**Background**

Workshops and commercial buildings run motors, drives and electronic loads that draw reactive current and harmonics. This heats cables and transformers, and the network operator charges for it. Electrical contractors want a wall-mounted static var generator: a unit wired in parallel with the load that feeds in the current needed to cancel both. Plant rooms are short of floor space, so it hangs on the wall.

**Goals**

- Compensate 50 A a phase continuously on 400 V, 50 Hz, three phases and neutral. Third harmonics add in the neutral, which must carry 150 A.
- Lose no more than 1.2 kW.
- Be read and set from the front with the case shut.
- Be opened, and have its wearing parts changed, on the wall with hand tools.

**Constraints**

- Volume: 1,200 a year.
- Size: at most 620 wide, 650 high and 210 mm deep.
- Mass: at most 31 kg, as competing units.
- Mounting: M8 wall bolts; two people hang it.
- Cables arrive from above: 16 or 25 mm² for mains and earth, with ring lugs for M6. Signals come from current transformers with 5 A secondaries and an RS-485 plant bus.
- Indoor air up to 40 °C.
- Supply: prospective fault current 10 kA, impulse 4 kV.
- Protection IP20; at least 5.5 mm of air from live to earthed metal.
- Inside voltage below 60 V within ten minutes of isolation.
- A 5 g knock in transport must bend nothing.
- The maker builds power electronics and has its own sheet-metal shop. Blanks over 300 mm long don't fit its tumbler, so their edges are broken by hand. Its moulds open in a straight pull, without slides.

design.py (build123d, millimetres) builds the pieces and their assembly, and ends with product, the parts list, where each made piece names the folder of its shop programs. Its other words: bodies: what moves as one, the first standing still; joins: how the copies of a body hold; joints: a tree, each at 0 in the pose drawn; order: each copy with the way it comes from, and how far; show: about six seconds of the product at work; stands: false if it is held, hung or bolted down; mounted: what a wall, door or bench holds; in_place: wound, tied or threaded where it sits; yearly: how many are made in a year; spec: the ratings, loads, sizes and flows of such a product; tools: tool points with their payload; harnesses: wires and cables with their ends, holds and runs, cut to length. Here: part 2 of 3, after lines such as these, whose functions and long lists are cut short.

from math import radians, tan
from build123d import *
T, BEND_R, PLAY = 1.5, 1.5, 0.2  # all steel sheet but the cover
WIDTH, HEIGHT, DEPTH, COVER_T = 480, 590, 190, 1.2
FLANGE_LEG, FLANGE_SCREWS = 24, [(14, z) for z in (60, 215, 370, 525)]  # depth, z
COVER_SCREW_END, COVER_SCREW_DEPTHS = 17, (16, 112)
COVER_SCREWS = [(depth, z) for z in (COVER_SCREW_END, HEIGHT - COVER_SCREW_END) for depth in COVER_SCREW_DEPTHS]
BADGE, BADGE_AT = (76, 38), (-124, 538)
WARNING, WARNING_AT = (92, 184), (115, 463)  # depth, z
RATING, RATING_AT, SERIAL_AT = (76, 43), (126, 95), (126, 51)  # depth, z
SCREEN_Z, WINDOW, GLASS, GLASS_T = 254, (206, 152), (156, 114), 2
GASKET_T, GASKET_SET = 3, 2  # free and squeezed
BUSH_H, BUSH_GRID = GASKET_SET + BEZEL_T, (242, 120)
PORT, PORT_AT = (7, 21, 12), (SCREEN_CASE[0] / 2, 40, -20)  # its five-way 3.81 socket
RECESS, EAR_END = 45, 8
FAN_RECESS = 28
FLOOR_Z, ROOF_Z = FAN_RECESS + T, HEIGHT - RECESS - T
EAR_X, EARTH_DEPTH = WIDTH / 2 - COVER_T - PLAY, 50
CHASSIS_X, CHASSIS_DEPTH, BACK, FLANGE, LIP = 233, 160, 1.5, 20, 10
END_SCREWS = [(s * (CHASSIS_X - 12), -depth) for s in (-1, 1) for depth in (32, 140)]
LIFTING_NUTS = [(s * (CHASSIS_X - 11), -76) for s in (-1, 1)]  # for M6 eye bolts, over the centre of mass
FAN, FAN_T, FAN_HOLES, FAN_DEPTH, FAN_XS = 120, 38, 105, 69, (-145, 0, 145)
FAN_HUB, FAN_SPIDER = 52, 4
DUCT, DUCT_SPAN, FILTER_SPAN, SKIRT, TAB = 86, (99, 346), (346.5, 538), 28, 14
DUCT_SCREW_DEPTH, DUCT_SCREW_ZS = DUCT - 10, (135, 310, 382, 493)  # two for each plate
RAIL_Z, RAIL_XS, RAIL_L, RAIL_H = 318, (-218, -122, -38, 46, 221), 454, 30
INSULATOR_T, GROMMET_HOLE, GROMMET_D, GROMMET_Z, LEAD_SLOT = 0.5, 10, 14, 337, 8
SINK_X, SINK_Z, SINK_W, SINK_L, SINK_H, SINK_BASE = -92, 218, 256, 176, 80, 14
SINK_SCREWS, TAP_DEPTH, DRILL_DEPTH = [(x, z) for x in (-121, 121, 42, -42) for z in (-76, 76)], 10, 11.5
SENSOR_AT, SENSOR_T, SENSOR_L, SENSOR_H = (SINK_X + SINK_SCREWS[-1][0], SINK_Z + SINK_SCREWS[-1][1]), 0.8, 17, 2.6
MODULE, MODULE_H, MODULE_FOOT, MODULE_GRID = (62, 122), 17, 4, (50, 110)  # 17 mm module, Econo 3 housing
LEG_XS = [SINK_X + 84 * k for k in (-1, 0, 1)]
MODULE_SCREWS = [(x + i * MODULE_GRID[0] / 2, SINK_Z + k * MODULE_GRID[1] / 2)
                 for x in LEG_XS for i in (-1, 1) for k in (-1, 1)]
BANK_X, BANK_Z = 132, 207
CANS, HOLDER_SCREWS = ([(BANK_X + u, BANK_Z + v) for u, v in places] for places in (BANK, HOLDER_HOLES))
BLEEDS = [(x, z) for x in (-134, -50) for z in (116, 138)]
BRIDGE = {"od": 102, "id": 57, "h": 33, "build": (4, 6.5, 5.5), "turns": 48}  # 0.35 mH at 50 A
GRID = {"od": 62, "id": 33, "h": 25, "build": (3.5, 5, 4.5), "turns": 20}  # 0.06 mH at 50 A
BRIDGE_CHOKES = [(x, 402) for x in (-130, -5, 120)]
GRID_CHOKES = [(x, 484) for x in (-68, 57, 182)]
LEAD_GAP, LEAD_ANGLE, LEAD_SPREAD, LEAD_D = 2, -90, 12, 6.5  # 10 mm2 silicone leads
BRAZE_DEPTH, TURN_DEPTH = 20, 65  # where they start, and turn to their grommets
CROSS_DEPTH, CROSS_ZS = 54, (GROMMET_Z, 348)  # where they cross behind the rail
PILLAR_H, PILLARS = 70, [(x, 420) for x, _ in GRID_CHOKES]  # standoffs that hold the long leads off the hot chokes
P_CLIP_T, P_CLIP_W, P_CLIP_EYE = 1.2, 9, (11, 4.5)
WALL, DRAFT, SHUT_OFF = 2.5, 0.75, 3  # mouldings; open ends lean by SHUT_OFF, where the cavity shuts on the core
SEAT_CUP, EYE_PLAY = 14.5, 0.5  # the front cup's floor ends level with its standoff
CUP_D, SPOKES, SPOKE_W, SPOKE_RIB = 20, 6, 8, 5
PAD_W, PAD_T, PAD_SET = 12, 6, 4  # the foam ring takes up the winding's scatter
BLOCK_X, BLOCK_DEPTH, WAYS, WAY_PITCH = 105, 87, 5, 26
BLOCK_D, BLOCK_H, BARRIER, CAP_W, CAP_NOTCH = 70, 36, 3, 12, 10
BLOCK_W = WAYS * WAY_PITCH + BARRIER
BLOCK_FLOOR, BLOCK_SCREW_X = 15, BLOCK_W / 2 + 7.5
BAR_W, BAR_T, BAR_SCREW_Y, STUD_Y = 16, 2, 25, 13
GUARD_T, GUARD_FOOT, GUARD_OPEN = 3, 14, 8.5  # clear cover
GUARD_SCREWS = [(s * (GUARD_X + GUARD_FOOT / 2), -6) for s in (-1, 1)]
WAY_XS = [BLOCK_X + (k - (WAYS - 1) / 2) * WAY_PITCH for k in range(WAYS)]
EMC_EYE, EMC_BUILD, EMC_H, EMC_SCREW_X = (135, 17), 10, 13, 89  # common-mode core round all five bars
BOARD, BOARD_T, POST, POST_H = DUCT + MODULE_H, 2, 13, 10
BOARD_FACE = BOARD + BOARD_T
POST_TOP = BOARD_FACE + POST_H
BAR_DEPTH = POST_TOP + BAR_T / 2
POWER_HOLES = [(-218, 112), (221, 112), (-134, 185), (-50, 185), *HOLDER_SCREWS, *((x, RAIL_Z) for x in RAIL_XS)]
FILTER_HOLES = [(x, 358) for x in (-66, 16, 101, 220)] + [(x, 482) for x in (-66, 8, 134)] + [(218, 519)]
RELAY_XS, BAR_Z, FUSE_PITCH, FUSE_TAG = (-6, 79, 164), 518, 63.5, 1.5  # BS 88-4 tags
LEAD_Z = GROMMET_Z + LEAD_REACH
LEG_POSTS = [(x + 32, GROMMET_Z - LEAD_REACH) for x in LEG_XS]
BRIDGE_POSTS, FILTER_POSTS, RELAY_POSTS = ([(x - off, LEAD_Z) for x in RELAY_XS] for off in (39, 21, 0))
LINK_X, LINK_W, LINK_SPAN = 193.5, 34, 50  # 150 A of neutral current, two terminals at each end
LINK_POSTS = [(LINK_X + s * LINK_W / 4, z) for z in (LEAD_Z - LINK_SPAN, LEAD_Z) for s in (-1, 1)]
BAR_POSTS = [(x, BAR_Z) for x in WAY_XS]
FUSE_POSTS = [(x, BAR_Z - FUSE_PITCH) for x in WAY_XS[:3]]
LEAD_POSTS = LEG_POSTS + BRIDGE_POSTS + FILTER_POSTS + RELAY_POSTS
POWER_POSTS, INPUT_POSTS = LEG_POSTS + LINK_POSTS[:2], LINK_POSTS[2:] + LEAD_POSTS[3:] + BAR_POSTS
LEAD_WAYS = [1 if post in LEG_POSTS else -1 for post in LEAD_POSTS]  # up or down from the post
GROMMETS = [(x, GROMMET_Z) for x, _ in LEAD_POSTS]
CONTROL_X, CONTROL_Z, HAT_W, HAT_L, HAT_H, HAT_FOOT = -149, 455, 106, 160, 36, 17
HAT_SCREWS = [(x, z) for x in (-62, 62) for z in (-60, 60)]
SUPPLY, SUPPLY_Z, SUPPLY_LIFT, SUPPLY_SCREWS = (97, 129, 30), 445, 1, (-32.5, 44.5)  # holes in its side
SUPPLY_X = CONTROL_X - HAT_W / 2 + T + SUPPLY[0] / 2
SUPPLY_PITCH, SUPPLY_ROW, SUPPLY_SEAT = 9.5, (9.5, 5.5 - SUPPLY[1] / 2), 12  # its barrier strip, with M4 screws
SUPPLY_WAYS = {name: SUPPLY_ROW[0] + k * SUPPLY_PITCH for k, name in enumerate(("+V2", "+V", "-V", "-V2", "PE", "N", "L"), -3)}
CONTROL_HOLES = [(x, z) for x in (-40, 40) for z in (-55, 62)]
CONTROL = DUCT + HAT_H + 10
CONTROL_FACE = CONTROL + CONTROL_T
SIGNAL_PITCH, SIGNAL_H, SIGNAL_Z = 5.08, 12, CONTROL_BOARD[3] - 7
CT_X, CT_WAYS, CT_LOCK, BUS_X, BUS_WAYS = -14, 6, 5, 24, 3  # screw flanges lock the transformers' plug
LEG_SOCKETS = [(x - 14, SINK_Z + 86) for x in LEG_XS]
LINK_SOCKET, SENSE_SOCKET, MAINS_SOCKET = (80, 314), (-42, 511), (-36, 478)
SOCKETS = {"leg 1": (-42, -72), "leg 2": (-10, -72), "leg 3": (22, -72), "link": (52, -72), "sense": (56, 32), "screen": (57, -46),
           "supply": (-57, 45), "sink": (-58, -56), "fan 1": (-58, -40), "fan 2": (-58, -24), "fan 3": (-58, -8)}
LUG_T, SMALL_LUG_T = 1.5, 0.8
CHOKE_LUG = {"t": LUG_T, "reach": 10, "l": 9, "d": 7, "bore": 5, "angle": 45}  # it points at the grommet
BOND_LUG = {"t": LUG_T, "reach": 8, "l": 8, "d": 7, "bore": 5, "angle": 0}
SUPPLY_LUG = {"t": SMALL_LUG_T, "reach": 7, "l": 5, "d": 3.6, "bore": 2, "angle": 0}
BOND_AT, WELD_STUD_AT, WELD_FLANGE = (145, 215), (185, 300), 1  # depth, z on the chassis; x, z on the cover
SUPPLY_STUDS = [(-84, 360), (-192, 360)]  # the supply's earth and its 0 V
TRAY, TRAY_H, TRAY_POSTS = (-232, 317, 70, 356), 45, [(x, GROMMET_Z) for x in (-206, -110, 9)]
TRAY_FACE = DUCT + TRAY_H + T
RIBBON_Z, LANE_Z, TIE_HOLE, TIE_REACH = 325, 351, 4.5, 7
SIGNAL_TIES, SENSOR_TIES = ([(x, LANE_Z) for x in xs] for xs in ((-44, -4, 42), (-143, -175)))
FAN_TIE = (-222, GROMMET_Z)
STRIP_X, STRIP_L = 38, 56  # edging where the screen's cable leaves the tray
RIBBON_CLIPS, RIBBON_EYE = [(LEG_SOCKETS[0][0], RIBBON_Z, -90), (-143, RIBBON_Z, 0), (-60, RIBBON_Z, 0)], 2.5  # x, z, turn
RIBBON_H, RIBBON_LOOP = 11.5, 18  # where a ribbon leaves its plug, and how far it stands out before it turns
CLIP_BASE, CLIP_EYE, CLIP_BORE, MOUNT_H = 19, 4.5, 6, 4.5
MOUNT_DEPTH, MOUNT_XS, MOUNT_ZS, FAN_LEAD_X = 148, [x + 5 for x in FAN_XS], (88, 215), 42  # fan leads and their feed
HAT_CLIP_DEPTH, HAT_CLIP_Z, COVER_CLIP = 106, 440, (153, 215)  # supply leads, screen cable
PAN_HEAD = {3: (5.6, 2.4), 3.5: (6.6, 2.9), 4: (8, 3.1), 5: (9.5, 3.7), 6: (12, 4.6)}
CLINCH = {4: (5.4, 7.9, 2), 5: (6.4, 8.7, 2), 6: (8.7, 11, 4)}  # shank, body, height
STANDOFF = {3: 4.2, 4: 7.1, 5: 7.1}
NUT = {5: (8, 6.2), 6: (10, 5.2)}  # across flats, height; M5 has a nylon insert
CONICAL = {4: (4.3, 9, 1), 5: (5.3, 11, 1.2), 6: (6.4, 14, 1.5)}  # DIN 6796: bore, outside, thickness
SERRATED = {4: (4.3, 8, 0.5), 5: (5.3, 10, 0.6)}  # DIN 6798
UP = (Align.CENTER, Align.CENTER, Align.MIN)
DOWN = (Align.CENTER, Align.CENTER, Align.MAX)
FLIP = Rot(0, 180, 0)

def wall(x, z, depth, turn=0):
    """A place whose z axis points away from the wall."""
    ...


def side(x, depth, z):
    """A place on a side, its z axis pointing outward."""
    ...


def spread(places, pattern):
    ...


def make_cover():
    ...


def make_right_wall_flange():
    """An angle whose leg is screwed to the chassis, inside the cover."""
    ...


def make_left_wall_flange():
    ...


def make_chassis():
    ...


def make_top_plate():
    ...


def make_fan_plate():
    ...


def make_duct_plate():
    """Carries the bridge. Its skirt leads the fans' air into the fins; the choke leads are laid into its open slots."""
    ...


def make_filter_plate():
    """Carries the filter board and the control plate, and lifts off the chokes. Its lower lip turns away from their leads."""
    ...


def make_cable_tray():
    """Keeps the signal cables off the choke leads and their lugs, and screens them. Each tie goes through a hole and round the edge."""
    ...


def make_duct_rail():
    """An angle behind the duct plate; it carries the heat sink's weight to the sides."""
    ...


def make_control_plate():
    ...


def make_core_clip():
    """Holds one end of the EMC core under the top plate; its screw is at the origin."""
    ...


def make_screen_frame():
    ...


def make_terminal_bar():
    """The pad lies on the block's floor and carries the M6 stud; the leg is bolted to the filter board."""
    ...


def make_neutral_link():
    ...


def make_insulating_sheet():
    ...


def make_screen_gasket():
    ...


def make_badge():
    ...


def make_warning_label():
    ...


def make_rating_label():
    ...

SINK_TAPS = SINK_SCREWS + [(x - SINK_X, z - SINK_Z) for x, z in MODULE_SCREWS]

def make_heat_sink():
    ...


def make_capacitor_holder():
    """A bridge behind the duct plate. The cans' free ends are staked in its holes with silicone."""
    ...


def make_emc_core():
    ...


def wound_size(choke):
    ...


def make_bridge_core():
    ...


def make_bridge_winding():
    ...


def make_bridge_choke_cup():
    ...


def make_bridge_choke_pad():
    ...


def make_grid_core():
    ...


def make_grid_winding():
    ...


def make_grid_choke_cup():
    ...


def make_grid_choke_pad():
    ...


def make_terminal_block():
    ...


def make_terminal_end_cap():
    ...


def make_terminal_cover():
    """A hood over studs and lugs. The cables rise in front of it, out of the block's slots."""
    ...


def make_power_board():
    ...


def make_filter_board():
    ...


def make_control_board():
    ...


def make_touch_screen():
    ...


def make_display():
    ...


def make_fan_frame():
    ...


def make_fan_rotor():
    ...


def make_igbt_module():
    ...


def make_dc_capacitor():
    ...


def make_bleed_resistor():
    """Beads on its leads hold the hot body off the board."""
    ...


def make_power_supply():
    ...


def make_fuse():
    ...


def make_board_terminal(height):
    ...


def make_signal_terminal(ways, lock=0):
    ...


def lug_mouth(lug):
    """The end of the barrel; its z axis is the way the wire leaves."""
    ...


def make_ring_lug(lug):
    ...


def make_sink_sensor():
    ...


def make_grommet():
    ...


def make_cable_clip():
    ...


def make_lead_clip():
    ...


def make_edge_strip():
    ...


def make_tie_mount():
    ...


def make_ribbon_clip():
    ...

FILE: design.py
# ---------------------------------------------------------------- standard parts

def make_screw(d, length):
    head, height = PAN_HEAD[d]
    with BuildPart() as screw:
        Cylinder(head / 2, height, align=UP)
        fillet(screw.edges().sort_by(Axis.Z)[-1], height / 2)
        Cylinder(d / 2, length, align=DOWN)
        with Locations(Pos(0, 0, height), Location((0, 0, height), (0, 0, 90))):
            Box(d, d / 5, height, mode=Mode.SUBTRACT)
    return screw.part


def make_sleeve(bore, outside, height):
    """Washers, pads and standoffs."""
    with BuildPart() as sleeve:
        Cylinder(outside / 2, height, align=UP)
        Hole(bore / 2)
    return sleeve.part


def make_weld_bush():
    with BuildPart() as bush:
        Cylinder(18 / 2, WELD_FLANGE, align=UP)
        Cylinder(8 / 2, BUSH_H, align=UP)
        Hole(4 / 2)
    return bush.part


def make_weld_stud():
    with BuildPart() as stud:
        Cylinder(14 / 2, WELD_FLANGE, align=DOWN)
        Cylinder(5 / 2, 10, align=UP)
    return stud.part


def make_clinch_nut(d):
    with BuildPart() as nut:
        Cylinder(CLINCH[d][1] / 2, CLINCH[d][2], align=UP)
        Cylinder(CLINCH[d][0] / 2, 0.9, align=DOWN)
        Hole(d / 2)
    return nut.part


def make_stud(d, length):
    with BuildPart() as stud:
        Cylinder(d / 2, length, align=UP)
    return stud.part


def make_nut(d):
    flats, height = NUT[d]
    with BuildPart() as nut:
        with BuildSketch():
            RegularPolygon(flats / 2, 6, major_radius=False)
        extrude(amount=height)
        Hole(d / 2)
    return nut.part


# ---------------------------------------------------------------- assembly

def lift(places, height):
    return [place * Pos(0, 0, height) for place in places]


def behind(places, grip):
    """Places on the far side of a stack, facing the other way."""
    return [place * FLIP for place in lift(places, -grip)]


def walls(points, depth):
    return [wall(*point, depth) for point in points]


# Places that the wiring shares. Bonds: chassis, cover, supply earth, 0 V. Clips: control plate, cover.
screen = wall(0, SCREEN_Z, DEPTH - COVER_T)
supply = wall(SUPPLY_X, SUPPLY_Z, DUCT + T + SUPPLY_LIFT)
choke_lugs = [wall(*at, POST_TOP, 90 - 90 * way) for at, way in zip(LEAD_POSTS, LEAD_WAYS)]
bonds = [side(CHASSIS_X - T, *BOND_AT) * Rot(180, 0, 0), wall(*WELD_STUD_AT, DEPTH - COVER_T - WELD_FLANGE, 180) * FLIP,
         wall(*SUPPLY_STUDS[0], DUCT + T, 90), wall(*SUPPLY_STUDS[1], DUCT + T, -90)]
bond_lugs = lift(bonds, SERRATED[5][2])
clips = [*[Pos(CONTROL_X, 0) * side(s * HAT_W / 2, HAT_CLIP_DEPTH, HAT_CLIP_Z) for s in (1, -1)],
         wall(*COVER_CLIP, DEPTH - COVER_T) * FLIP]
lead_clips = [wall(*at, BACK + PILLAR_H + layer * P_CLIP_T, turn) for layer, turn in enumerate((180, 0)) for at in PILLARS]
mounts = [*[Location((x, -MOUNT_DEPTH, FLOOR_Z), (0, 0, 90)) for x in MOUNT_XS],
          *[side(T - CHASSIS_X, MOUNT_DEPTH, z) * FLIP for z in MOUNT_ZS], wall(*FAN_TIE, TRAY_FACE)]
ribbon_clips = [wall(x, z, TRAY_FACE, turn) for x, z, turn in RIBBON_CLIPS]

if __name__ == "__main__":
    control = wall(CONTROL_X, CONTROL_Z, 0)
    block = Pos(BLOCK_X, -BLOCK_DEPTH, ROOF_Z + T)
    emc = Pos(BLOCK_X, -BAR_DEPTH, ROOF_Z)
    earth = side(-EAR_X, EARTH_DEPTH, HEIGHT - COVER_SCREW_END) * FLIP
    fans = [Pos(x, -FAN_DEPTH, FLOOR_Z) for x in FAN_XS]
    bars = [Pos(x, -BLOCK_DEPTH, ROOF_Z + T + BLOCK_FLOOR) for x in WAY_XS]
    bridge_h, grid_h = (wound_size(choke)[2] + 2 * WALL for choke in (BRIDGE, GRID))
    bridges, grids = (walls(places, BACK + T + SPOKE_RIB) for places in (BRIDGE_CHOKES, GRID_CHOKES))
    core_clips = [emc * at for at in PolarLocations(EMC_SCREW_X, 2)]

    # The faces that screws and washers bear on
    cover_seats = [side(x, *at) for x in (-WIDTH / 2, WIDTH / 2) for at in COVER_SCREWS]
    end_seats = [Pos(*at, FAN_RECESS) * FLIP for at in END_SCREWS] + [Pos(*at, HEIGHT - RECESS) for at in END_SCREWS]
    duct_seats = [side(x, DUCT_SCREW_DEPTH, z) for x in (-CHASSIS_X, CHASSIS_X) for z in DUCT_SCREW_ZS]
    flange_seats = [side(s * (CHASSIS_X + T), *at) for s in (-1, 1) for at in FLANGE_SCREWS]
    sink_seats = walls(spread([(SINK_X, SINK_Z)], SINK_SCREWS[:-1]), DUCT + T) + [wall(*SENSOR_AT, DUCT + T + SENSOR_T)]
    fan_seats = [fan * at for fan in lift(fans, FAN_T) for at in GridLocations(FAN_HOLES, FAN_HOLES, 2, 2)]
    hat_seats = [control * Pos(*at, DUCT + 2 * T) for at in HAT_SCREWS]
    block_seats = [block * Pos(x, 0, 2 * WALL) for x in (-BLOCK_SCREW_X, BLOCK_SCREW_X)]
    guard_seats = [block * Pos(*at, GUARD_T) for at in GUARD_SCREWS]
    module_seats = walls(MODULE_SCREWS, DUCT + MODULE_FOOT)
    stud_seats = [bar * Pos(0, STUD_Y, BAR_T) for bar in bars]
    bush_seats = behind([screen * at for at in GridLocations(*BUSH_GRID, 2, 2)], 0)
    choke_seats = lift(bridges, bridge_h + PAD_SET - SEAT_CUP) + lift(grids, grid_h + PAD_SET - SEAT_CUP)
    post_seats = (walls(LEAD_POSTS, POST_TOP + LUG_T) + walls(LINK_POSTS + BAR_POSTS[3:], POST_TOP + BAR_T)
                  + walls(BAR_POSTS[:3] + FUSE_POSTS, POST_TOP + BAR_T + FUSE_TAG))

    m3x6, m4x8, m5x12 = make_screw(3, 6), make_screw(4, 8), make_screw(5, 12)
    clinch_m4, stud_m6, nut_m6 = make_clinch_nut(4), make_stud(6, 15), make_nut(6)
    conical_m5, conical_m6 = make_sleeve(*CONICAL[5]), make_sleeve(*CONICAL[6])
    serrated_m4, serrated_m5 = make_sleeve(*SERRATED[4]), make_sleeve(*SERRATED[5])

    def each(places, piece):
        return [place * piece for place in places]

    assembly = Compound(children=[
        Location() * make_chassis(),  # Chassis-1
        *each(behind(end_seats + flange_seats, 2 * T), clinch_m4),  # Chassis nut
        *each([Pos(*at, ROOF_Z - T) * FLIP for at in LIFTING_NUTS], make_clinch_nut(6)),  # Lifting nut
        Location() * make_left_wall_flange(),  # Left wall flange-1
        Location() * make_right_wall_flange(),  # Right wall flange-1
        *each(flange_seats, serrated_m4),  # Flange washer
        *each(lift(flange_seats, SERRATED[4][2]), m4x8),  # Flange screw
        *each(walls(BRIDGE_CHOKES, BACK), make_sleeve(5, STANDOFF[5], 45)),  # Bridge standoff
        *each(walls(GRID_CHOKES, BACK), make_sleeve(5, STANDOFF[5], 35)),  # Grid standoff
        *each(lift(bridges, bridge_h / 2), make_bridge_core()),  # Bridge core
        *each(lift(bridges, bridge_h / 2), make_bridge_winding()),  # Bridge winding
        *each(bridges + behind(bridges, -bridge_h - PAD_SET), make_bridge_choke_cup()),  # Bridge choke cup
        *each(lift(bridges, bridge_h - WALL - (PAD_T - PAD_SET) / 2), make_bridge_choke_pad()),  # Bridge choke pad
        *each(lift(grids, grid_h / 2), make_grid_core()),  # Grid core
        *each(lift(grids, grid_h / 2), make_grid_winding()),  # Grid winding
        *each(grids + behind(grids, -grid_h - PAD_SET), make_grid_choke_cup()),  # Grid choke cup
        *each(lift(grids, grid_h - WALL - (PAD_T - PAD_SET) / 2), make_grid_choke_pad()),  # Grid choke pad
        *each(choke_seats, conical_m5),  # Choke washer
        *each(lift(choke_seats, CONICAL[5][2]), m5x12),  # Choke screw
        *each(walls(PILLARS, BACK), make_sleeve(5, STANDOFF[5], PILLAR_H)),  # Lead standoff
        *each(lead_clips, make_lead_clip()),  # Lead clip
        *each(lift(lead_clips[3:], P_CLIP_T), m5x12),  # Lead screw

        wall(0, 0, DUCT) * make_duct_plate(),  # Duct plate-1
        wall(0, 0, DUCT) * make_filter_plate(),  # Filter plate-1
        *each(behind(duct_seats, 2 * T + PLAY) + behind(hat_seats, 2 * T), clinch_m4),  # Duct nut
        *each(duct_seats, serrated_m4),  # Duct washer
        *each(lift(duct_seats, SERRATED[4][2]), m4x8),  # Duct screw
        *each(walls(POWER_HOLES + FILTER_HOLES, DUCT), make_sleeve(4, STANDOFF[4], MODULE_H)),  # Board standoff
        wall(0, RAIL_Z, DUCT) * make_duct_rail(),  # Duct rail-1
        *each([wall(x, RAIL_Z, DUCT - T) * FLIP for x in RAIL_XS], m4x8),  # Rail screw
        *each(walls(GROMMETS, DUCT + T / 2), make_grommet()),  # Grommet
        wall(0, 0, DUCT + T) * make_insulating_sheet(),  # Insulating sheet-1
        wall(SINK_X, SINK_Z, DUCT) * make_heat_sink(),  # Heat sink-1
        wall(*SENSOR_AT, DUCT + T) * make_sink_sensor(),  # Sink sensor-1
        *each(sink_seats, make_screw(5, 10)),  # Sink screw
        *each([wall(x, SINK_Z, DUCT) for x in LEG_XS], make_igbt_module()),  # IGBT module
        *each(module_seats, conical_m5),  # Module washer
        *each(lift(module_seats, CONICAL[5][2]), make_screw(5, 14)),  # Module screw
        wall(0, 0, BOARD) * make_power_board(),  # Power board-1
        *each(walls(CANS, BOARD), make_dc_capacitor()),  # DC capacitor
        *each(walls(BLEEDS, BOARD_FACE), make_bleed_resistor()),  # Bleed resistor
        wall(BANK_X, BANK_Z, DUCT) * FLIP * make_capacitor_holder(),  # Capacitor holder-1
        *each(behind(walls(HOLDER_SCREWS, DUCT), WALL), m4x8),  # Holder screw
        wall(0, 0, BOARD) * make_filter_board(),  # Filter board-1
        *each(walls(POWER_HOLES + FILTER_HOLES, BOARD_FACE), m4x8),  # Board screw
        *each(walls(POWER_POSTS + INPUT_POSTS, BOARD_FACE), make_board_terminal(POST_H)),  # Board terminal
        *each(walls(FUSE_POSTS, BOARD_FACE), make_board_terminal(POST_H + BAR_T)),  # Fuse terminal
        *each([wall(x, z + FUSE_PITCH / 2, POST_TOP + BAR_T) for x, z in FUSE_POSTS], make_fuse()),  # Fuse
        wall(LINK_X, LEAD_Z - LINK_SPAN / 2, POST_TOP) * make_neutral_link(),  # Neutral link-1
        *each(choke_lugs, make_ring_lug(CHOKE_LUG)),  # Ring lug
        *each(post_seats, conical_m5),  # Contact washer
        *each(lift(post_seats, CONICAL[5][2]), m5x12),  # Contact screw
        *each(walls(TRAY_POSTS, DUCT), make_sleeve(5, STANDOFF[5], TRAY_H)),  # Tray standoff
        wall(0, 0, DUCT + TRAY_H) * make_cable_tray(),  # Cable tray-1
        *each(walls(TRAY_POSTS, TRAY_FACE), serrated_m5),  # Tray washer
        *each(walls(TRAY_POSTS, TRAY_FACE + SERRATED[5][2]), m5x12),  # Tray screw
        *each(ribbon_clips, make_ribbon_clip()),  # Ribbon clip
        wall(STRIP_X, TRAY[1], TRAY_FACE - T / 2) * make_edge_strip(),  # Edge strip-1

        supply * make_power_supply(),  # Power supply-1
        *each([supply * side(-SUPPLY[0] / 2 - T, -v, SUPPLY[2] / 2) for v in SUPPLY_SCREWS], make_screw(3, 5)),  # Supply screw
        control * Pos(0, 0, DUCT + T) * make_control_plate(),  # Control plate-1
        *each(hat_seats, m4x8),  # Control plate screw
        *each([control * Pos(*at, DUCT + HAT_H) for at in CONTROL_HOLES], make_sleeve(3, STANDOFF[3], 10)),  # Control standoff
        control * Pos(0, 0, CONTROL) * make_control_board(),  # Control board-1
        *each([control * Pos(*at, CONTROL_FACE) for at in CONTROL_HOLES], m3x6),  # Control board screw
        control * Pos(CT_X, SIGNAL_Z, CONTROL_FACE) * make_signal_terminal(CT_WAYS, CT_LOCK),  # CT terminal-1
        control * Pos(BUS_X, SIGNAL_Z, CONTROL_FACE) * make_signal_terminal(BUS_WAYS),  # RS485 terminal-1

        Pos(0, 0, FLOOR_Z) * FLIP * make_fan_plate(),  # Fan plate-1
        *each(fans, make_fan_frame()),  # Fan frame
        *each(fans, make_fan_rotor()),  # Fan rotor
        *each(behind(fan_seats, FAN_T + T), clinch_m4),  # Fan nut
        *each(fan_seats, make_sleeve(*CONICAL[4])),  # Fan washer
        *each(lift(fan_seats, CONICAL[4][2]), make_screw(4, 45)),  # Fan screw
        *each(mounts, make_tie_mount()),  # Tie mount
        *each(clips, make_cable_clip()),  # Cable clip
        Pos(0, 0, ROOF_Z) * make_top_plate(),  # Top plate-1
        *each(end_seats, serrated_m4),  # End washer
        *each(lift(end_seats, SERRATED[4][2]), m4x8),  # End screw
        *each([Pos(*at, ROOF_Z + T) for at in LIFTING_NUTS], make_screw(6, 10)),  # Blanking screw
        emc * make_emc_core(),  # EMC core-1
        *each(core_clips, make_core_clip()),  # Core clip
        *each(behind(core_clips, T), clinch_m4),  # Core nut
        *each(lift(core_clips, T), m4x8),  # Core screw
        *each(behind(cover_seats, COVER_T + PLAY + T), make_clinch_nut(5)),  # Cover nut
        earth * stud_m6,  # Earth stud-1
        earth * Pos(0, 0, T) * conical_m6,  # Earth washer-1
        earth * Pos(0, 0, T + CONICAL[6][2]) * nut_m6,  # Earth nut-1
        side(CHASSIS_X, *BOND_AT) * make_clinch_nut(5),  # Chassis earth nut-1
        bonds[1] * make_weld_stud(),  # Cover earth stud-1
        *each(lift(bonds[2:], -T), make_stud(5, 12)),  # Duct earth stud
        *each(bonds, serrated_m5),  # Bond washer
        *each(bond_lugs[:2], make_ring_lug(BOND_LUG)),  # Bond lug
        *each(bond_lugs[2:], make_ring_lug(SUPPLY_LUG)),  # Supply lug
        bond_lugs[0] * Pos(0, 0, LUG_T) * conical_m5,  # Chassis earth washer-1
        bond_lugs[0] * Pos(0, 0, LUG_T + CONICAL[5][2]) * make_screw(5, 8),  # Chassis earth screw-1
        *each(lift(bond_lugs[1:2], LUG_T) + lift(bond_lugs[2:], SMALL_LUG_T), make_nut(5)),  # Bond nut

        block * make_terminal_block(),  # Terminal block-1
        *each([block * at for at in PolarLocations((BLOCK_W + CAP_W) / 2, 2)], make_terminal_end_cap()),  # Terminal end cap
        *each(behind(block_seats, 2 * WALL + T) + behind(guard_seats, GUARD_T + T), clinch_m4),  # Block nut
        *each(block_seats, make_screw(4, 10)),  # Block screw
        *each(bars, make_terminal_bar()),  # Terminal bar
        *each([bar * Pos(0, BAR_SCREW_Y, BAR_T) for bar in bars], make_screw(3.5, 9.5)),  # Bar screw
        *each(lift(stud_seats, -BAR_T), stud_m6),  # Terminal stud
        *each(stud_seats, conical_m6),  # Terminal washer
        *each(lift(stud_seats, CONICAL[6][2]), nut_m6),  # Terminal nut
        block * make_terminal_cover(),  # Terminal cover-1
        *each(guard_seats, m4x8),  # Terminal cover screw

        Location() * make_cover(),  # Cover-1
        *each(bush_seats, make_weld_bush()),  # Weld bush
        screen * FLIP * make_screen_gasket(),  # Screen gasket-1
        screen * Pos(0, 0, -GASKET_SET) * make_touch_screen(),  # Touch screen-1
        screen * Pos(0, 0, -GASKET_SET - 0.5) * make_display(),  # Display-1
        screen * Pos(0, 0, -BUSH_H - T) * make_screen_frame(),  # Screen frame-1
        *each(lift(bush_seats, BUSH_H + T), m4x8),  # Screen screw
        *each(cover_seats, serrated_m5),  # Cover washer
        *each(lift(cover_seats, SERRATED[5][2]), m5x12),  # Cover screw
        wall(*BADGE_AT, DEPTH) * make_badge(),  # Badge-1
        side(WIDTH / 2, *WARNING_AT) * make_warning_label(),  # Warning label-1
        side(WIDTH / 2, *RATING_AT) * make_rating_label(),  # Rating label-1
        side(WIDTH / 2, *SERIAL_AT) * make_rating_label(),  # Serial label-1
    ])


# ---------------------------------------------------------------- product

FRONT, REAR, LEFT, RIGHT, ABOVE, BELOW = [0, -1, 0], [0, 1, 0], [-1, 0, 0], [1, 0, 0], [0, 0, 1], [0, 0, -1]
GALVANISED, NYLON, PAINT = "galvanised steel DX51D", "PA6-GF30 V0", "#e8eae8 paint"
FAN_UNIT, SCREEN_UNIT = "axial fan 120 x 120 x 38, 24 V 14 W", "touch screen display unit 8 inch, 24 V 5 W, RS-485"


def made(name, material, finish):
    return {name: {"folder": name.lower().replace(" ", "_"), "material": material, "finish": finish}}


def unit(bought, material, finish, grams, **more):
    return {"bought": bought, "material": material, "finish": finish, "grams": grams, **more}


def tapped(d, pitch, start, end, places=((0, 0),)):
    return [{"male": False, "d": d, "pitch": pitch, "from": [*at, start], "to": [*at, end]} for at in places]


def copies(name, first, last):
    return [f"{name}-{k}" for k in range(first, last + 1)]


def joined(names, to, how):
    return [[name, to, how] for name in names]


def put(names, way, travel=40):
    return {"put": [names] if isinstance(names, str) else names, "from": way, "travel": travel}


def screwed(kind, first, last, way, travel=40):
    return [put(copies(f"{kind} {name}", first, last), way, travel) for name in ("washer", "screw")]


def bonded(k, lug, way, travel=40):
    return [put(name, way, travel) for name in (f"Bond washer-{k + 1}", lug, f"Bond nut-{k}")]


def group(name, first, *steps):
    return {"group": name, "steps": [{"put": [first]}, *steps]}


DUCT_NUTS, FILTER_NUTS = ([f"Duct nut-{k}" for k in ks] for ks in ((1, 2, 5, 6), (3, 4, 7, 8)))  # two left, two right


# ---------------------------------------------------------------- wiring
# Mains, earth, current transformers and the plant bus are the installer's, on the terminals in the top.

LEGS, PHASE_COLOURS = "UVW", ("brown", "black", "grey")
SENSE_CORES = [("+24V", 0.72), ("GND", 0), ("COIL", 0.36), ("CHARGE_COIL", 0.36),  # net and amps, from pin 1 on
               ("S_F1", 0), ("GND", 0), ("S_F2", 0), ("GND", 0), ("S_F3", 0), ("S_N", 0)]
LINK_CORES = [("S_DC+", "red", 0.001), ("S_MID", "white", 0.001), ("S_DC-", "black", 0.001), ("GND", "screen", 0.001)]
SCREEN_CORES = [("+24V", "red", 0.21), ("GND", "black", 0.21), ("A_HMI", "white", 0.03), ("B_HMI", "green", 0.03),
                ("SCREEN", "screen", 0)]
FAN_CORES = [(k, pin, 3 * (pin - 1) + k, net, colour)  # fan, its pin, the way in the plug pair
             for k in (1, 2, 3) for pin, net, colour in ((1, "+24V_IN", "red"), (2, f"FAN{k}", "black"))]


def spot(x, z, depth):
    return [x, -depth, z]


def socket(board, ref, **more):
    return {"board": f"{board} board-1", "ref": ref, **more}


def lug_end(on, drawn, place, lug, **more):
    mouth = Plane(place * lug_mouth(lug))
    return {"on": on, "drawn": drawn, "by": "ring M5", "at": mouth.origin, "out": mouth.z_dir, **more}


def supply_end(way):
    screw = supply * Pos(SUPPLY_WAYS[way], SUPPLY_ROW[1], SUPPLY_SEAT)
    return {"on": "Power supply-1", "by": "fork M4", "at": screw.position, "out": BELOW, "row": FRONT}


def fan_plug(out, mates, **more):
    return {"by": "Micro-Fit 2x3", "at": spot(-180, FLOOR_Z + 7, MOUNT_DEPTH + 2), "out": out, "row": FRONT, "mates": mates, **more}


def clip_hold(k):
    eye = Plane(clips[k - 1]).offset(CLIP_EYE)
    return {"by": f"Cable clip-{k}", "at": eye.origin, "along": eye.y_dir}


def mount_tie(k, d):
    eye = Plane(mounts[k - 1]).offset(MOUNT_H + d / 2)
    return {"tie": f"Tie mount-{k}", "at": eye.origin, "along": eye.y_dir}


def tray_tie(at, d, along=RIGHT):
    return {"tie": "Cable tray-1", "at": spot(*at, TRAY_FACE + d / 2), "along": along}


def ribbon(cores):
    return [{"kind": "ribbon 10-way", "from": "control", "to": "board",
             "cores": [[net, str(n), str(n), "grey" if n > 1 else "red", amps] for n, (net, amps) in enumerate(cores, 1)]}]


def tails(plug, cores, mm2, **renamed):
    """A cable's own cores, from its plug to where the jacket ends."""
    return [[renamed.get(net, net), f"{plug}.{n}", f"{plug} strip.{n}", f"{mm2} mm2 {colour}", amps]
            for n, (net, colour, amps) in enumerate(cores, 1)]


def choke_leads(kind, k, *lengths):
    """Brazed on by the winder, laid into the duct plate's slots with their grommets, and bolted last."""
    choke, centre, posts, nets = {
        "Bridge": (BRIDGE, BRIDGE_CHOKES[k], (LEG_POSTS[k], BRIDGE_POSTS[k]), (f"CHOKE_{LEGS[k]}", f"CAP{k + 1}")),
        "Grid": (GRID, GRID_CHOKES[k], (FILTER_POSTS[k], RELAY_POSTS[k]), (f"CAP{k + 1}", f"GRID{k + 1}"))}[kind]
    coil, ends, holds, runs, wires = f"{kind} winding-{k + 1}", {}, {}, [], []
    for end, hand, post, net, length in zip(("start", "finish"), (-1, 1), posts, nets, lengths):
        n, clip, grommet, lug = LEAD_POSTS.index(post), f"{end} clip", f"{end} grommet", f"{end} lug"
        x, z, _ = Vector(centre) + Vector((wound_size(choke)[0] + LEAD_D) / 2, 0).rotate(Axis.Z, LEAD_ANGLE + hand * LEAD_SPREAD)
        ends[end] = {"on": coil, "by": "weld", "at": spot(x, z, BRAZE_DEPTH), "out": FRONT, "after": coil}
        ends[lug] = lug_end(f"Board terminal-{(POWER_POSTS + INPUT_POSTS).index(post) + 1}", f"Ring lug-{n + 1}",
                            choke_lugs[n], CHOKE_LUG, after=f"Ring lug-{n + 1}")
        holds[grommet] = {"by": f"Grommet-{n + 1}", "at": spot(*GROMMETS[n], DUCT + T / 2), "along": FRONT}
        if choke is GRID:
            m = k if hand < 0 else k + len(PILLARS)
            eye = (lead_clips[m] * Pos(P_CLIP_EYE[0], 0, P_CLIP_EYE[1])).position
            holds[clip] = {"by": f"Lead clip-{m + 1}", "at": eye, "along": BELOW}
            over = spot((3 * eye.X + post[0]) / 4, BRIDGE_CHOKES[k][1] - 14, -eye.Y)
            runs += [[end, 71, clip], {"via": [clip, length, over, spot(*GROMMETS[n], TURN_DEPTH), grommet], "dressed": True}]
        else:  # the middle choke's leads cross their neighbours' in a lane of their own
            runs += [[end, length, spot((x + 2 * post[0]) / 3, CROSS_ZS[k % 2], CROSS_DEPTH), grommet]]
        runs.append([grommet, 26, lug])
        wires.append([net, f"{end}.1", f"{lug}.1", f"10 mm2 silicone 600 V {PHASE_COLOURS[k]}", 50])
    return {"name": f"{kind} choke {k + 1}", "after": "Grommet-12", "ends": ends, "holds": holds, "runs": runs, "wires": wires}

def leg_ribbon(k, to_clip, to_leg):
    """Folded on a jig, so that pin 1 meets pin 1 and it lies right on its own leg only."""
    leg, eye, lane = LEGS[k], Plane(ribbon_clips[k]).offset(RIBBON_EYE), TRAY_FACE + RIBBON_EYE + 1
    start, (x, z) = CONTROL_X + SOCKETS[f"leg {k + 1}"][0], LEG_SOCKETS[k]
    onto, off = ([spot(start, RIBBON_Z, lane + 7 * (k - 1))], [spot(x, RIBBON_Z, lane)]) if k else ([], [])
    drop = [spot(x, z, lane), spot(x - RIBBON_LOOP, z, lane), spot(x - RIBBON_LOOP, z, BOARD_FACE + RIBBON_H)]
    feed, keyed = [("+24V", 0.05), ("GND", 0.05)], f"by its length and folds, and marked {leg}"
    return {"name": f"Leg {leg} ribbon", "after": "Tie mount-5",
            "ends": {"control": socket("Control", f"J{5 + k}", exit=BELOW, keyed=keyed),
                     "board": socket("Power", f"J{1 + 2 * k}", exit=LEFT, keyed=keyed)},
            "holds": {"clip": {"by": f"Ribbon clip-{k + 1}", "at": eye.origin, "along": eye.x_dir, "row": eye.y_dir}},
            "runs": [{"via": ["control", to_clip, *onto, "clip", to_leg, *off, *drop, "board"], "dressed": True}],
            "cables": ribbon([*feed, *[(f"PWM_{leg}{n}", 0.01) for n in range(4)], *feed, (f"I_{leg}", 0), (f"TRIP>FAULT_{leg}", 0)])}


HARNESSES = [
    *[choke_leads("Bridge", k, *lengths) for k, lengths in enumerate([(68, 110), (84, 78), (120, 68)])],
    *[choke_leads("Grid", k, *lengths) for k, lengths in enumerate([(114, 112), (99, 99), (103, 103)])],

    # The 24 V supply: mains down its right side behind a 4 A fuse, 24 V up its left side, one wire to a screw.
    # The feed's plug is a two-way screw plug of 7.62 pitch, 630 V, with ferrules.
    {"name": "Supply feed", "after": "Bond nut-3",
     "ends": {"filter": socket("Filter", "J21"), "L": supply_end("L"), "N": supply_end("N")},
     "holds": {"clip": clip_hold(1), "fork": {"at": spot(-98, 360, 108), "along": RIGHT}},
     "runs": [{"via": ["filter", 105, spot(-56, 476, 142), spot(-82, 468, 114), "clip", 87, spot(-85, 380, 109), "fork"],
               "cover": "sleeve"}, ["fork", 25, "L"], ["fork", 35, "N"]],
     "wires": [["AUX", "filter.1", "L.1", "0.75 mm2 600 V brown", 0.8], ["N", "filter.2", "N.1", "0.75 mm2 600 V blue", 0.8]]},
    *[{"name": name, "after": f"Bond nut-{k + 1}",
       "ends": {"supply": supply_end(way), "stud": lug_end(f"Duct earth stud-{k}", f"Supply lug-{k}", bond_lugs[k + 1], SUPPLY_LUG)},
       "runs": [["supply", 55, "stud"]], "wires": [[net, "supply.1", "stud.1", "1.5 mm2 green-yellow"]]}
      for k, name, way, net in ((1, "Supply earth", "PE", "PE"), (2, "0 V earth link", "-V2", "GND>PE"))],
    {"name": "24 V", "after": "Bond nut-3",
     "ends": {"control": socket("Control", "J1", after="Control board screw-4"), "plus": supply_end("+V"), "minus": supply_end("-V")},
     "holds": {"clip": clip_hold(2), "fork": {"at": spot(-180, 362, 108), "along": LEFT}},
     "runs": [{"via": ["control", 112, spot(-214, 488, 158), spot(-220, 472, 130), "clip", 105, spot(-216, 385, 108), "fork"],
               "cover": "twisted"}, ["fork", 27, "plus"], ["fork", 36, "minus"]],
     "wires": [["+24V_IN", "plus.1", "control.1", "AWG18 red", 3.2], ["GND", "minus.1", "control.2", "AWG18 black", 3.2]]},

    # Signals. A 1.5 A fuse on the control board guards the 24 V in the ribbons and the screen's cable.
    *[leg_ribbon(k, *lengths) for k, lengths in enumerate([(56, 72), (73, 110), (124, 111)])],
    {"name": "Sense ribbon", "after": "Control board screw-4",
     "ends": {"control": socket("Control", "J9", exit=LEFT), "board": socket("Filter", "J1", exit=LEFT)},
     "runs": [{"via": ["control", 121, spot(-110, CONTROL_Z + SOCKETS["sense"][1], CONTROL_FACE + RIBBON_H),
                       *[spot(x, SENSE_SOCKET[1], CONTROL_FACE + RIBBON_H) for x in (-110, -76)],
                       spot(SENSE_SOCKET[0] - RIBBON_LOOP, SENSE_SOCKET[1], BOARD_FACE + RIBBON_H), "board"], "dressed": True}],
     "cables": ribbon(SENSE_CORES)},
    {"name": "Sink sensor", "after": "Tray screw-3",
     "ends": {"sensor": {"on": "Sink sensor-1", "by": "lead", "at": spot(SENSOR_AT[0], SENSOR_AT[1] + SENSOR_L, DUCT + T + SENSOR_H),
                         "out": ABOVE, "row": RIGHT, "pitch": 1.2}, "control": socket("Control", "J8")},
     "holds": {"post": {"tie": "Tray standoff-2", "at": spot(TRAY_POSTS[1][0] - 4.5, GROMMET_Z, 102), "along": FRONT,
                        "after": "Grommet-12"},  # keeps the lead off the live terminal beside it
               **{f"tie {k}": tray_tie(at, 2, LEFT) for k, at in enumerate(SENSOR_TIES, 1)}},
     "runs": [{"via": ["sensor", 42, "post", 80, spot(-112, 362, 126), spot(-120, 357, 138), "tie 1", 32, "tie 2",
                       90, spot(-199, LANE_Z, TRAY_FACE + 1), spot(-209, 368, 142), "control"], "cover": "twisted"}],
     "wires": [["NTC", "sensor.1", "control.1", "AWG26 PTFE 600 V white", 0.001],
               ["GND", "sensor.2", "control.2", "AWG26 PTFE 600 V black", 0.001]]},
    # The link cable's braid is its return. The touch screen's cable has its braid on that unit's signal ground only,
    # and hangs in a loop that lets the cover come 200 forward.
    {"name": "Signal loom", "after": "Tie mount-5",
     "ends": {"link": socket("Control", "J10"), "port": socket("Control", "J13"), "power": socket("Power", "J9"),
              "screen": {"on": "Touch screen-1", "by": "pluggable 3.81 5", "out": RIGHT, "row": ABOVE,
                         "at": (screen * Pos(0, 0, -GASKET_SET) * Pos(PORT_AT)).position},
              "link strip": {"by": "strip", "at": spot(-84, 364, 146), "along": [1, 0.3, -1]},
              "power strip": {"by": "strip", "at": spot(73, 339, 135), "along": [1, 0, -0.9]},
              "port strip": {"by": "strip", "at": spot(-80, 391, 148), "along": [0, 0.2, -1]}},
     "holds": {**{f"tie {k}": tray_tie(at, d) for k, (at, d) in enumerate(zip(SIGNAL_TIES, (10, 10, 5)), 1)}, "clip": clip_hold(3)},
     "runs": [["link", 30, "link strip", 45, "tie 1", 40, "tie 2", 46, "tie 3", 34, "power strip", 37, "power"],
              ["port", 30, "port strip", 63, "tie 1"],
              ["tie 2", 390, spot(45, 305, 144), spot(55, 175, 150), spot(105, 128, 168), "clip", 109, "screen"]],
     "wires": [*tails("link", LINK_CORES, 0.14), *tails("power", LINK_CORES, 0.14, GND="S_RETURN>GND"),
               *tails("port", SCREEN_CORES[:4], 0.22)],
     "cables": [{"kind": kind, "from": a, "to": b, "cores": [[net, str(n), str(n), *core] for n, (net, *core) in enumerate(cores, 1)]}
                for kind, a, b, cores in (("3x0.14 screened cable", "link strip", "power strip", LINK_CORES),
                                          ("2x2x0.22 screened twisted-pair cable", "port strip", "screen", SCREEN_CORES))]},

    # Fans: their own leads end in one plug on the fan plate, so that it drops out without a tie being cut.
    {"name": "Fan leads", "after": "Fan screw-12",
     "ends": {"plug": fan_plug(RIGHT, "Fan feed.socket", after="Tie mount-5"),
              **{f"fan {k}": {"on": f"Fan frame-{k}", "by": "lead", "out": FRONT, "row": RIGHT, "pitch": 1.8,
                              "at": spot(x + FAN_LEAD_X, FLOOR_Z + FAN_T - FAN_SPIDER, FAN_DEPTH + FAN / 2)}
                 for k, x in enumerate(FAN_XS, 1)}},
     "holds": {f"tie {k}": mount_tie(k, 4.8) for k in (1, 2, 3)},
     "runs": [["tie 3", 146, "tie 2", 146, "tie 1", 32, "plug"], *[[f"fan {k}", 60, f"tie {k}"] for k in (1, 2, 3)]],
     "wires": [[net, f"plug.{way}", f"fan {k}.{pin}", f"AWG22 {colour}", 0.6] for k, pin, way, net, colour in FAN_CORES]},
    {"name": "Fan feed", "after": "Tie mount-5",
     "ends": {"socket": fan_plug(LEFT, "Fan leads.plug"), **{f"fan {k}": socket("Control", f"J{13 + k}") for k in (1, 2, 3)}},
     "holds": {"lower": mount_tie(4, 5.6), "upper": mount_tie(5, 5.6), "tie": mount_tie(6, 5.6),
               "fork": {"at": spot(-223, 392, 150), "along": [0, -0.3, 1]}},
     "runs": [{"via": ["socket", 72, "lower", 127, "upper", 123, "tie", 57, "fork"], "cover": "braid"},
              *[["fork", length, f"fan {k}"] for k, length in enumerate((38, 54, 70), 1)]],
     "wires": [[net, f"fan {k}.{pin}", f"socket.{way}", f"AWG22 {colour}", 0.6] for k, pin, way, net, colour in FAN_CORES]},

    # The cover's earth lead comes taut before the touch screen's cable does.
    {"name": "Cover earth", "after": "Chassis earth screw-1",
     "ends": {"chassis": lug_end("Chassis earth screw-1", "Bond lug-1", bond_lugs[0], BOND_LUG),
              "cover": lug_end("Cover earth stud-1", "Bond lug-2", bond_lugs[1], BOND_LUG)},
     "runs": [["chassis", 280, spot(226, 140, 146), spot(206, 115, 164), spot(185, 140, 182), "cover"]],
     "wires": [["PE", "chassis.1", "cover.1", "10 mm2 flex green-yellow"]]},
]

product = {
    "name": "Wall-mounted active power filter / static var generator, 400 V 50 A",
    "yearly": 1200,
    "pieces": {
        **made("Cover", "steel DC01", PAINT),
        **made("Left wall flange", "steel DC01", PAINT),
        **made("Right wall flange", "steel DC01", PAINT),
        **made("Chassis", GALVANISED, "zinc steel"),
        **made("Top plate", GALVANISED, "zinc steel"),
        **made("Fan plate", GALVANISED, "zinc steel"),
        **made("Duct plate", GALVANISED, "zinc steel"),
        **made("Filter plate", GALVANISED, "zinc steel"),
        **made("Core clip", GALVANISED, "zinc steel"),
        **made("Duct rail", GALVANISED, "zinc steel"),
        **made("Cable tray", GALVANISED, "zinc steel"),
        **made("Control plate", GALVANISED, "zinc steel"),
        **made("Screen frame", GALVANISED, "zinc steel"),
        **made("Terminal bar", "copper ETP", "tin"),
        **made("Neutral link", "copper ETP", "tin"),
        **made("Terminal block", NYLON, "#f1ead8 plastic"),
        **made("Terminal end cap", NYLON, "black plastic"),
        **made("Terminal cover", "PC V0", "clear"),
        **made("Capacitor holder", NYLON, "black plastic"),
        **made("EMC core", "nanocrystalline iron ribbon", "blue plastic"),
        **made("Bridge choke cup", NYLON, "black plastic"),
        **made("Grid choke cup", NYLON, "black plastic"),
        **made("Bridge choke pad", "foam", "grey rubber"),  # silicone foam for 200 C
        **made("Grid choke pad", "foam", "grey rubber"),  # silicone foam for 200 C
        **made("Bridge core", "powder core iron", "blue plastic"),  # iron-silicon powder of permeability 60
        **made("Grid core", "powder core iron", "blue plastic"),  # iron-silicon powder of permeability 60
        **made("Bridge winding", "copper winding", "copper"),
        **made("Grid winding", "copper winding", "copper"),
        **made("Power board", "FR4", "green plastic"),
        **made("Filter board", "FR4", "green plastic"),
        **made("Control board", "FR4", "green plastic"),
        **made("Insulating sheet", "PC V0", "black plastic"),
        **made("Screen gasket", "foam", "black rubber"),
        **made("Badge", "polyester film", "white plastic"),
        **made("Warning label", "polyester film", "#f2e21c plastic"),
        **made("Rating label", "polyester film", "#c9c9cc plastic"),
        "Serial label": {"folder": "rating_label", "material": "polyester film", "finish": "white plastic"},
        "Heat sink": {"folder": "heat_sink", "material": "aluminium 6063-T6", "finish": "aluminium",
                      "threads": tapped(5, 0.8, 0, -TAP_DEPTH, SINK_TAPS)},
        "Touch screen": unit(SCREEN_UNIT, "PC-ABS V0", "black plastic", 600),
        "Display": unit(SCREEN_UNIT, "glass", "#6f5f50 plastic", 90),
        "Fan frame": unit(FAN_UNIT, "PBT-GF30 V0", "black plastic", 220),
        "Fan rotor": unit(FAN_UNIT, "PBT-GF30 V0", "black plastic", 110),
        # Which places of the housing's pin grid are filled differs from maker to maker
        "IGBT module": unit("T-type IGBT module 1200 V 150 A, Econo 3 housing 122 x 62 x 17, solder pins, pasted base, 200 W loss",
                            "PBT-GF30 V0", "white plastic", 300),
        "Sink sensor": unit("NTC thermistor 10k in an M5 ring lug, insulated, with twin lead", "copper", "tin", 1.5),
        "DC capacitor": unit("snap-in electrolytic capacitor 1000 uF 450 V 105 C, 35 x 80, for 5.2 A at the bank's measured temperature",
                             "aluminium", "black plastic", 105),
        "Bleed resistor": unit("cement resistor 33k 5% 10 W, 48 x 10 x 9, with ceramic beads on its leads", "ceramic", "white plastic", 12),
        "Power supply": unit("enclosed power supply 85-264 V to 24 V 100 W, 129 x 97 x 30", "aluminium", "aluminium", 340,
                             threads=[{"male": False, "d": 3, "pitch": 0.5, "from": [-SUPPLY[0] / 2, v, SUPPLY[2] / 2],
                                       "to": [6 - SUPPLY[0] / 2, v, SUPPLY[2] / 2]} for v in SUPPLY_SCREWS]),
        "Fuse": unit("semiconductor fuse BS 88-4, 80 A 690 V, bolted tags at 63.5", "ceramic", "white plastic", 45),
        "Board terminal": unit("solder-in screw terminal M5 130 A, 13 x 13 x 10", "brass", "tin", 13,
                               threads=tapped(5, 0.8, POST_H, 0)),
        "Fuse terminal": unit("solder-in screw terminal M5 130 A, 13 x 13 x 12", "brass", "tin", 15,
                              threads=tapped(5, 0.8, POST_H + BAR_T, 0)),
        "CT terminal": unit("pluggable terminal block 5.08, 6 ways, with screw flanges", "PA6 V0", "green plastic", 15),
        "RS485 terminal": unit("pluggable terminal block 5.08, 3 ways", "PA6 V0", "green plastic", 6),
        "Ring lug": unit("crimp ring lug 10 mm2 M5, angled 45 degrees", "copper", "tin", 3),
        "Bond lug": unit("crimp ring lug 10 mm2 M5", "copper", "tin", 2.4),
        "Supply lug": unit("crimp ring lug 1.5 mm2 M5", "copper", "tin", 0.9),
        "Cable clip": unit("self-adhesive latching cable clip 19 x 19, for 4 to 6 across", "PA6 V0", "white plastic", 1),
        "Tie mount": unit("self-adhesive cable tie mount 19 x 19", "PA6 V0", "white plastic", 0.7),
        "Lead clip": unit("P-clip for 6 to 7 across, M5, steel with a silicone cushion for 200 C", "mild steel S235", "zinc steel", 2.5),
        "Edge strip": unit("adhesive-lined grommet edging for 1.5 sheet, cut to length", "PA6 V0", "white plastic", 0.7),
        "Ribbon clip": unit("self-adhesive latching clip for 10-way ribbon", "PA6 V0", "white plastic", 0.6),
        "Grommet": unit("rubber grommet 6 x 10 x 1.5", "rubber", "black rubber", 1),
        "Weld bush": unit("round-base weld nut M4 x 10, unplated", "mild steel S235", "steel", 5,
                          threads=tapped(4, 0.7, BUSH_H, 0)),
        "Cover earth stud": unit("projection weld stud M5 x 10, flange 14, unplated", "mild steel S235", "steel", 3,
                                 threads=[{"male": True, "d": 5, "pitch": 0.8, "from": [0, 0, 1], "to": [0, 0, 10]}]),
        **{f"{name} washer": unit(f"serrated washer DIN 6798 M{d}", "spring steel", "zinc steel", {4: 0.14, 5: 0.28}[d])
           for name, d in (("Cover", 5), ("Bond", 5), ("Tray", 5), ("End", 4), ("Duct", 4), ("Flange", 4))},
        **{name: unit(f"conical washer DIN 6796 M{d}", "spring steel", "zinc steel", {4: 0.4, 5: 0.7, 6: 1.4}[d])
           for name, d in (("Fan washer", 4), ("Choke washer", 5), ("Module washer", 5), ("Contact washer", 5),
                           ("Chassis earth washer", 5), ("Terminal washer", 6), ("Earth washer", 6))},
        **{name: {"bought": size} for size, names in {
            "ISO7045 M3x5": ["Supply screw"], "ISO7045 M3x6": ["Control board screw"],
            "ISO7045 M4x8": ["Duct screw", "Rail screw", "Board screw", "Control plate screw", "End screw", "Screen screw",
                             "Terminal cover screw", "Flange screw", "Holder screw", "Core screw"],
            "ISO7045 M4x10": ["Block screw"], "ISO7045 M4x45": ["Fan screw"], "ISO7045 M5x10": ["Sink screw"],
            "ISO7045 M5x12": ["Contact screw", "Cover screw", "Choke screw", "Tray screw", "Lead screw"],
            "ISO7045 M5x14": ["Module screw"], "ISO7045 M6x10": ["Blanking screw"], "TAPPING 3.5x9.5": ["Bar screw"],
            "ISO7045 M5x8": ["Chassis earth screw"], "STUD M5x12": ["Duct earth stud"], "ISO7040 M5": ["Bond nut"],
            "CLINCH M4": ["Chassis nut", "Duct nut", "Fan nut", "Block nut", "Core nut"],
            "CLINCH M5": ["Cover nut", "Chassis earth nut"], "CLINCH M6": ["Lifting nut"],
            "STANDOFF M3x10": ["Control standoff"], "STANDOFF M4x17": ["Board standoff"],
            "STANDOFF M5x35": ["Grid standoff"], "STANDOFF M5x45": ["Bridge standoff", "Tray standoff"],
            "STANDOFF M5x70": ["Lead standoff"],
            "STUD M6x15": ["Earth stud", "Terminal stud"], "ISO4032 M6": ["Earth nut", "Terminal nut"],
        }.items() for name in names},
    },
    "bodies": {"case": ["Chassis-1"], **{f"rotor {k}": [f"Fan rotor-{k}"] for k in (1, 2, 3)}},
    "joints": [{"name": f"fan {k}", "type": "hinge", "on": "case", "moves": f"rotor {k}",
                "at": [x, -FAN_DEPTH, FLOOR_Z + FAN_T / 2], "axis": ABOVE} for k, x in enumerate(FAN_XS, 1)],
    "joins": [
        # Nuts, standoffs and studs are clinched, with the sheet flowing into their grooves
        *joined(copies("Chassis nut", 1, 16) + copies("Lifting nut", 1, 2) + copies("Bridge standoff", 1, 3)
                + copies("Grid standoff", 1, 3) + copies("Lead standoff", 1, 3) + ["Chassis earth nut-1"], "Chassis-1", "press"),
        *joined(DUCT_NUTS + copies("Board standoff", 1, 13) + copies("Tray standoff", 1, 3), "Duct plate-1", "press"),
        *joined(FILTER_NUTS + copies("Duct nut", 9, 12) + copies("Board standoff", 14, 21) + copies("Duct earth stud", 1, 2),
                "Filter plate-1", "press"),
        *[[f"Core nut-{k}", f"Core clip-{k}", "press"] for k in (1, 2)],
        *joined(copies("Control standoff", 1, 4), "Control plate-1", "press"),
        *joined(copies("Fan nut", 1, 12) + copies("Cover nut", 1, 2) + copies("Cover nut", 5, 6), "Fan plate-1", "press"),
        *joined(copies("Block nut", 1, 4) + copies("Cover nut", 3, 4) + copies("Cover nut", 7, 8) + ["Earth stud-1"],
                "Top plate-1", "press"),
        *[[f"Terminal stud-{k}", f"Terminal bar-{k}", "press"] for k in range(1, WAYS + 1)],
        *[[f"{kind} winding-{k}", f"{kind} core-{k}", "glue"] for kind in ("Bridge", "Grid") for k in (1, 2, 3)],  # wound on and varnished
        *joined(copies("IGBT module", 1, 3) + copies("DC capacitor", 1, 20) + copies("Bleed resistor", 1, 4)
                + copies("Board terminal", 1, 5), "Power board-1", "solder"),
        *joined(copies("Board terminal", 6, 21) + copies("Fuse terminal", 1, 3), "Filter board-1", "solder"),
        *joined(["CT terminal-1", "RS485 terminal-1"], "Control board-1", "solder"),
        *joined(copies("Weld bush", 1, 4) + ["Cover earth stud-1"], "Cover-1", "weld"),  # welded first, masked for coating
        *joined(copies("DC capacitor", 1, 20), "Capacitor holder-1", "glue"), ["EMC core-1", "Top plate-1", "glue"],  # silicone
        # Self-adhesive pieces
        *joined(["Screen gasket-1", "Badge-1", "Warning label-1", "Rating label-1", "Serial label-1"], "Cover-1", "glue"),
        ["Insulating sheet-1", "Duct plate-1", "glue"],
        *[[f"{kind} choke pad-{k}", f"{kind} winding-{k}", "glue"] for kind in ("Bridge", "Grid") for k in (1, 2, 3)],
        *joined(copies("Tie mount", 1, 3), "Fan plate-1", "glue"), *joined(copies("Tie mount", 4, 5), "Chassis-1", "glue"),
        *joined(copies("Cable clip", 1, 2), "Control plate-1", "glue"), ["Cable clip-3", "Cover-1", "glue"],
        *joined(copies("Ribbon clip", 1, 3) + ["Tie mount-6", "Edge strip-1"], "Cable tray-1", "glue"),
    ],
    "harnesses": HARNESSES,
    "order": [
        group("cover", "Cover-1", put(copies("Weld bush", 1, 4) + ["Cover earth stud-1"], REAR, 200), put("Screen gasket-1", REAR, 200),
              put(["Touch screen-1", "Display-1"], REAR, 200), put("Screen frame-1", REAR, 200),
              put(copies("Screen screw", 1, 4), REAR, 200), put("Cable clip-3", REAR, 200), *bonded(1, "Bond lug-2", REAR, 200)),
        {"put": ["Chassis-1"]},
        put(copies("Chassis nut", 1, 4), ABOVE), put(copies("Chassis nut", 5, 8) + copies("Lifting nut", 1, 2), BELOW),
        put(copies("Chassis nut", 9, 12) + ["Chassis earth nut-1"], RIGHT), put(copies("Chassis nut", 13, 16), LEFT),
        put(copies("Bridge standoff", 1, 3) + copies("Grid standoff", 1, 3) + copies("Lead standoff", 1, 3), REAR),
        put("Left wall flange-1", LEFT), *screwed("Flange", 1, 4, LEFT, 60),
        put("Right wall flange-1", RIGHT), *screwed("Flange", 5, 8, RIGHT, 60),
        put(copies("Bridge choke cup", 1, 3) + copies("Grid choke cup", 1, 3), FRONT, 200),
        *[step for kind in ("Bridge", "Grid") for k in (1, 2, 3) for step in (
            group(f"{kind} choke {k}", f"{kind} core-{k}", {"put": [f"{kind} winding-{k}"], "in_place": "wound"}),
            put(f"@{kind} choke {k}", FRONT, 200))],
        put(copies("Bridge choke pad", 1, 3) + copies("Grid choke pad", 1, 3), FRONT, 200),
        put(copies("Bridge choke cup", 4, 6) + copies("Grid choke cup", 4, 6), FRONT, 200),
        *screwed("Choke", 1, 6, FRONT, 200),

        # The modules go into the board one by one, and are soldered on a jig that has the sink's holes.
        group("power board", "Power board-1", put(copies("Board terminal", 1, 5) + copies("Bleed resistor", 1, 4), FRONT),
              *[put(module, REAR) for module in copies("IGBT module", 1, 3)], put(copies("DC capacitor", 1, 20), REAR)),
        group("deck", "Duct plate-1", put(DUCT_NUTS[:2], RIGHT), put(DUCT_NUTS[2:], LEFT),
              put(copies("Board standoff", 1, 13) + copies("Tray standoff", 1, 3), REAR),
              put("Duct rail-1", REAR), put(copies("Rail screw", 1, 5), REAR), put("Insulating sheet-1", FRONT),
              put("Heat sink-1", REAR), put("Sink sensor-1", FRONT), put(copies("Sink screw", 1, 8), FRONT),
              put("@power board", FRONT, 120), *screwed("Module", 1, 12, FRONT), put(copies("Board screw", 1, 13), FRONT),
              put("Capacitor holder-1", REAR, 80), put(copies("Holder screw", 1, 4), REAR, 90)),
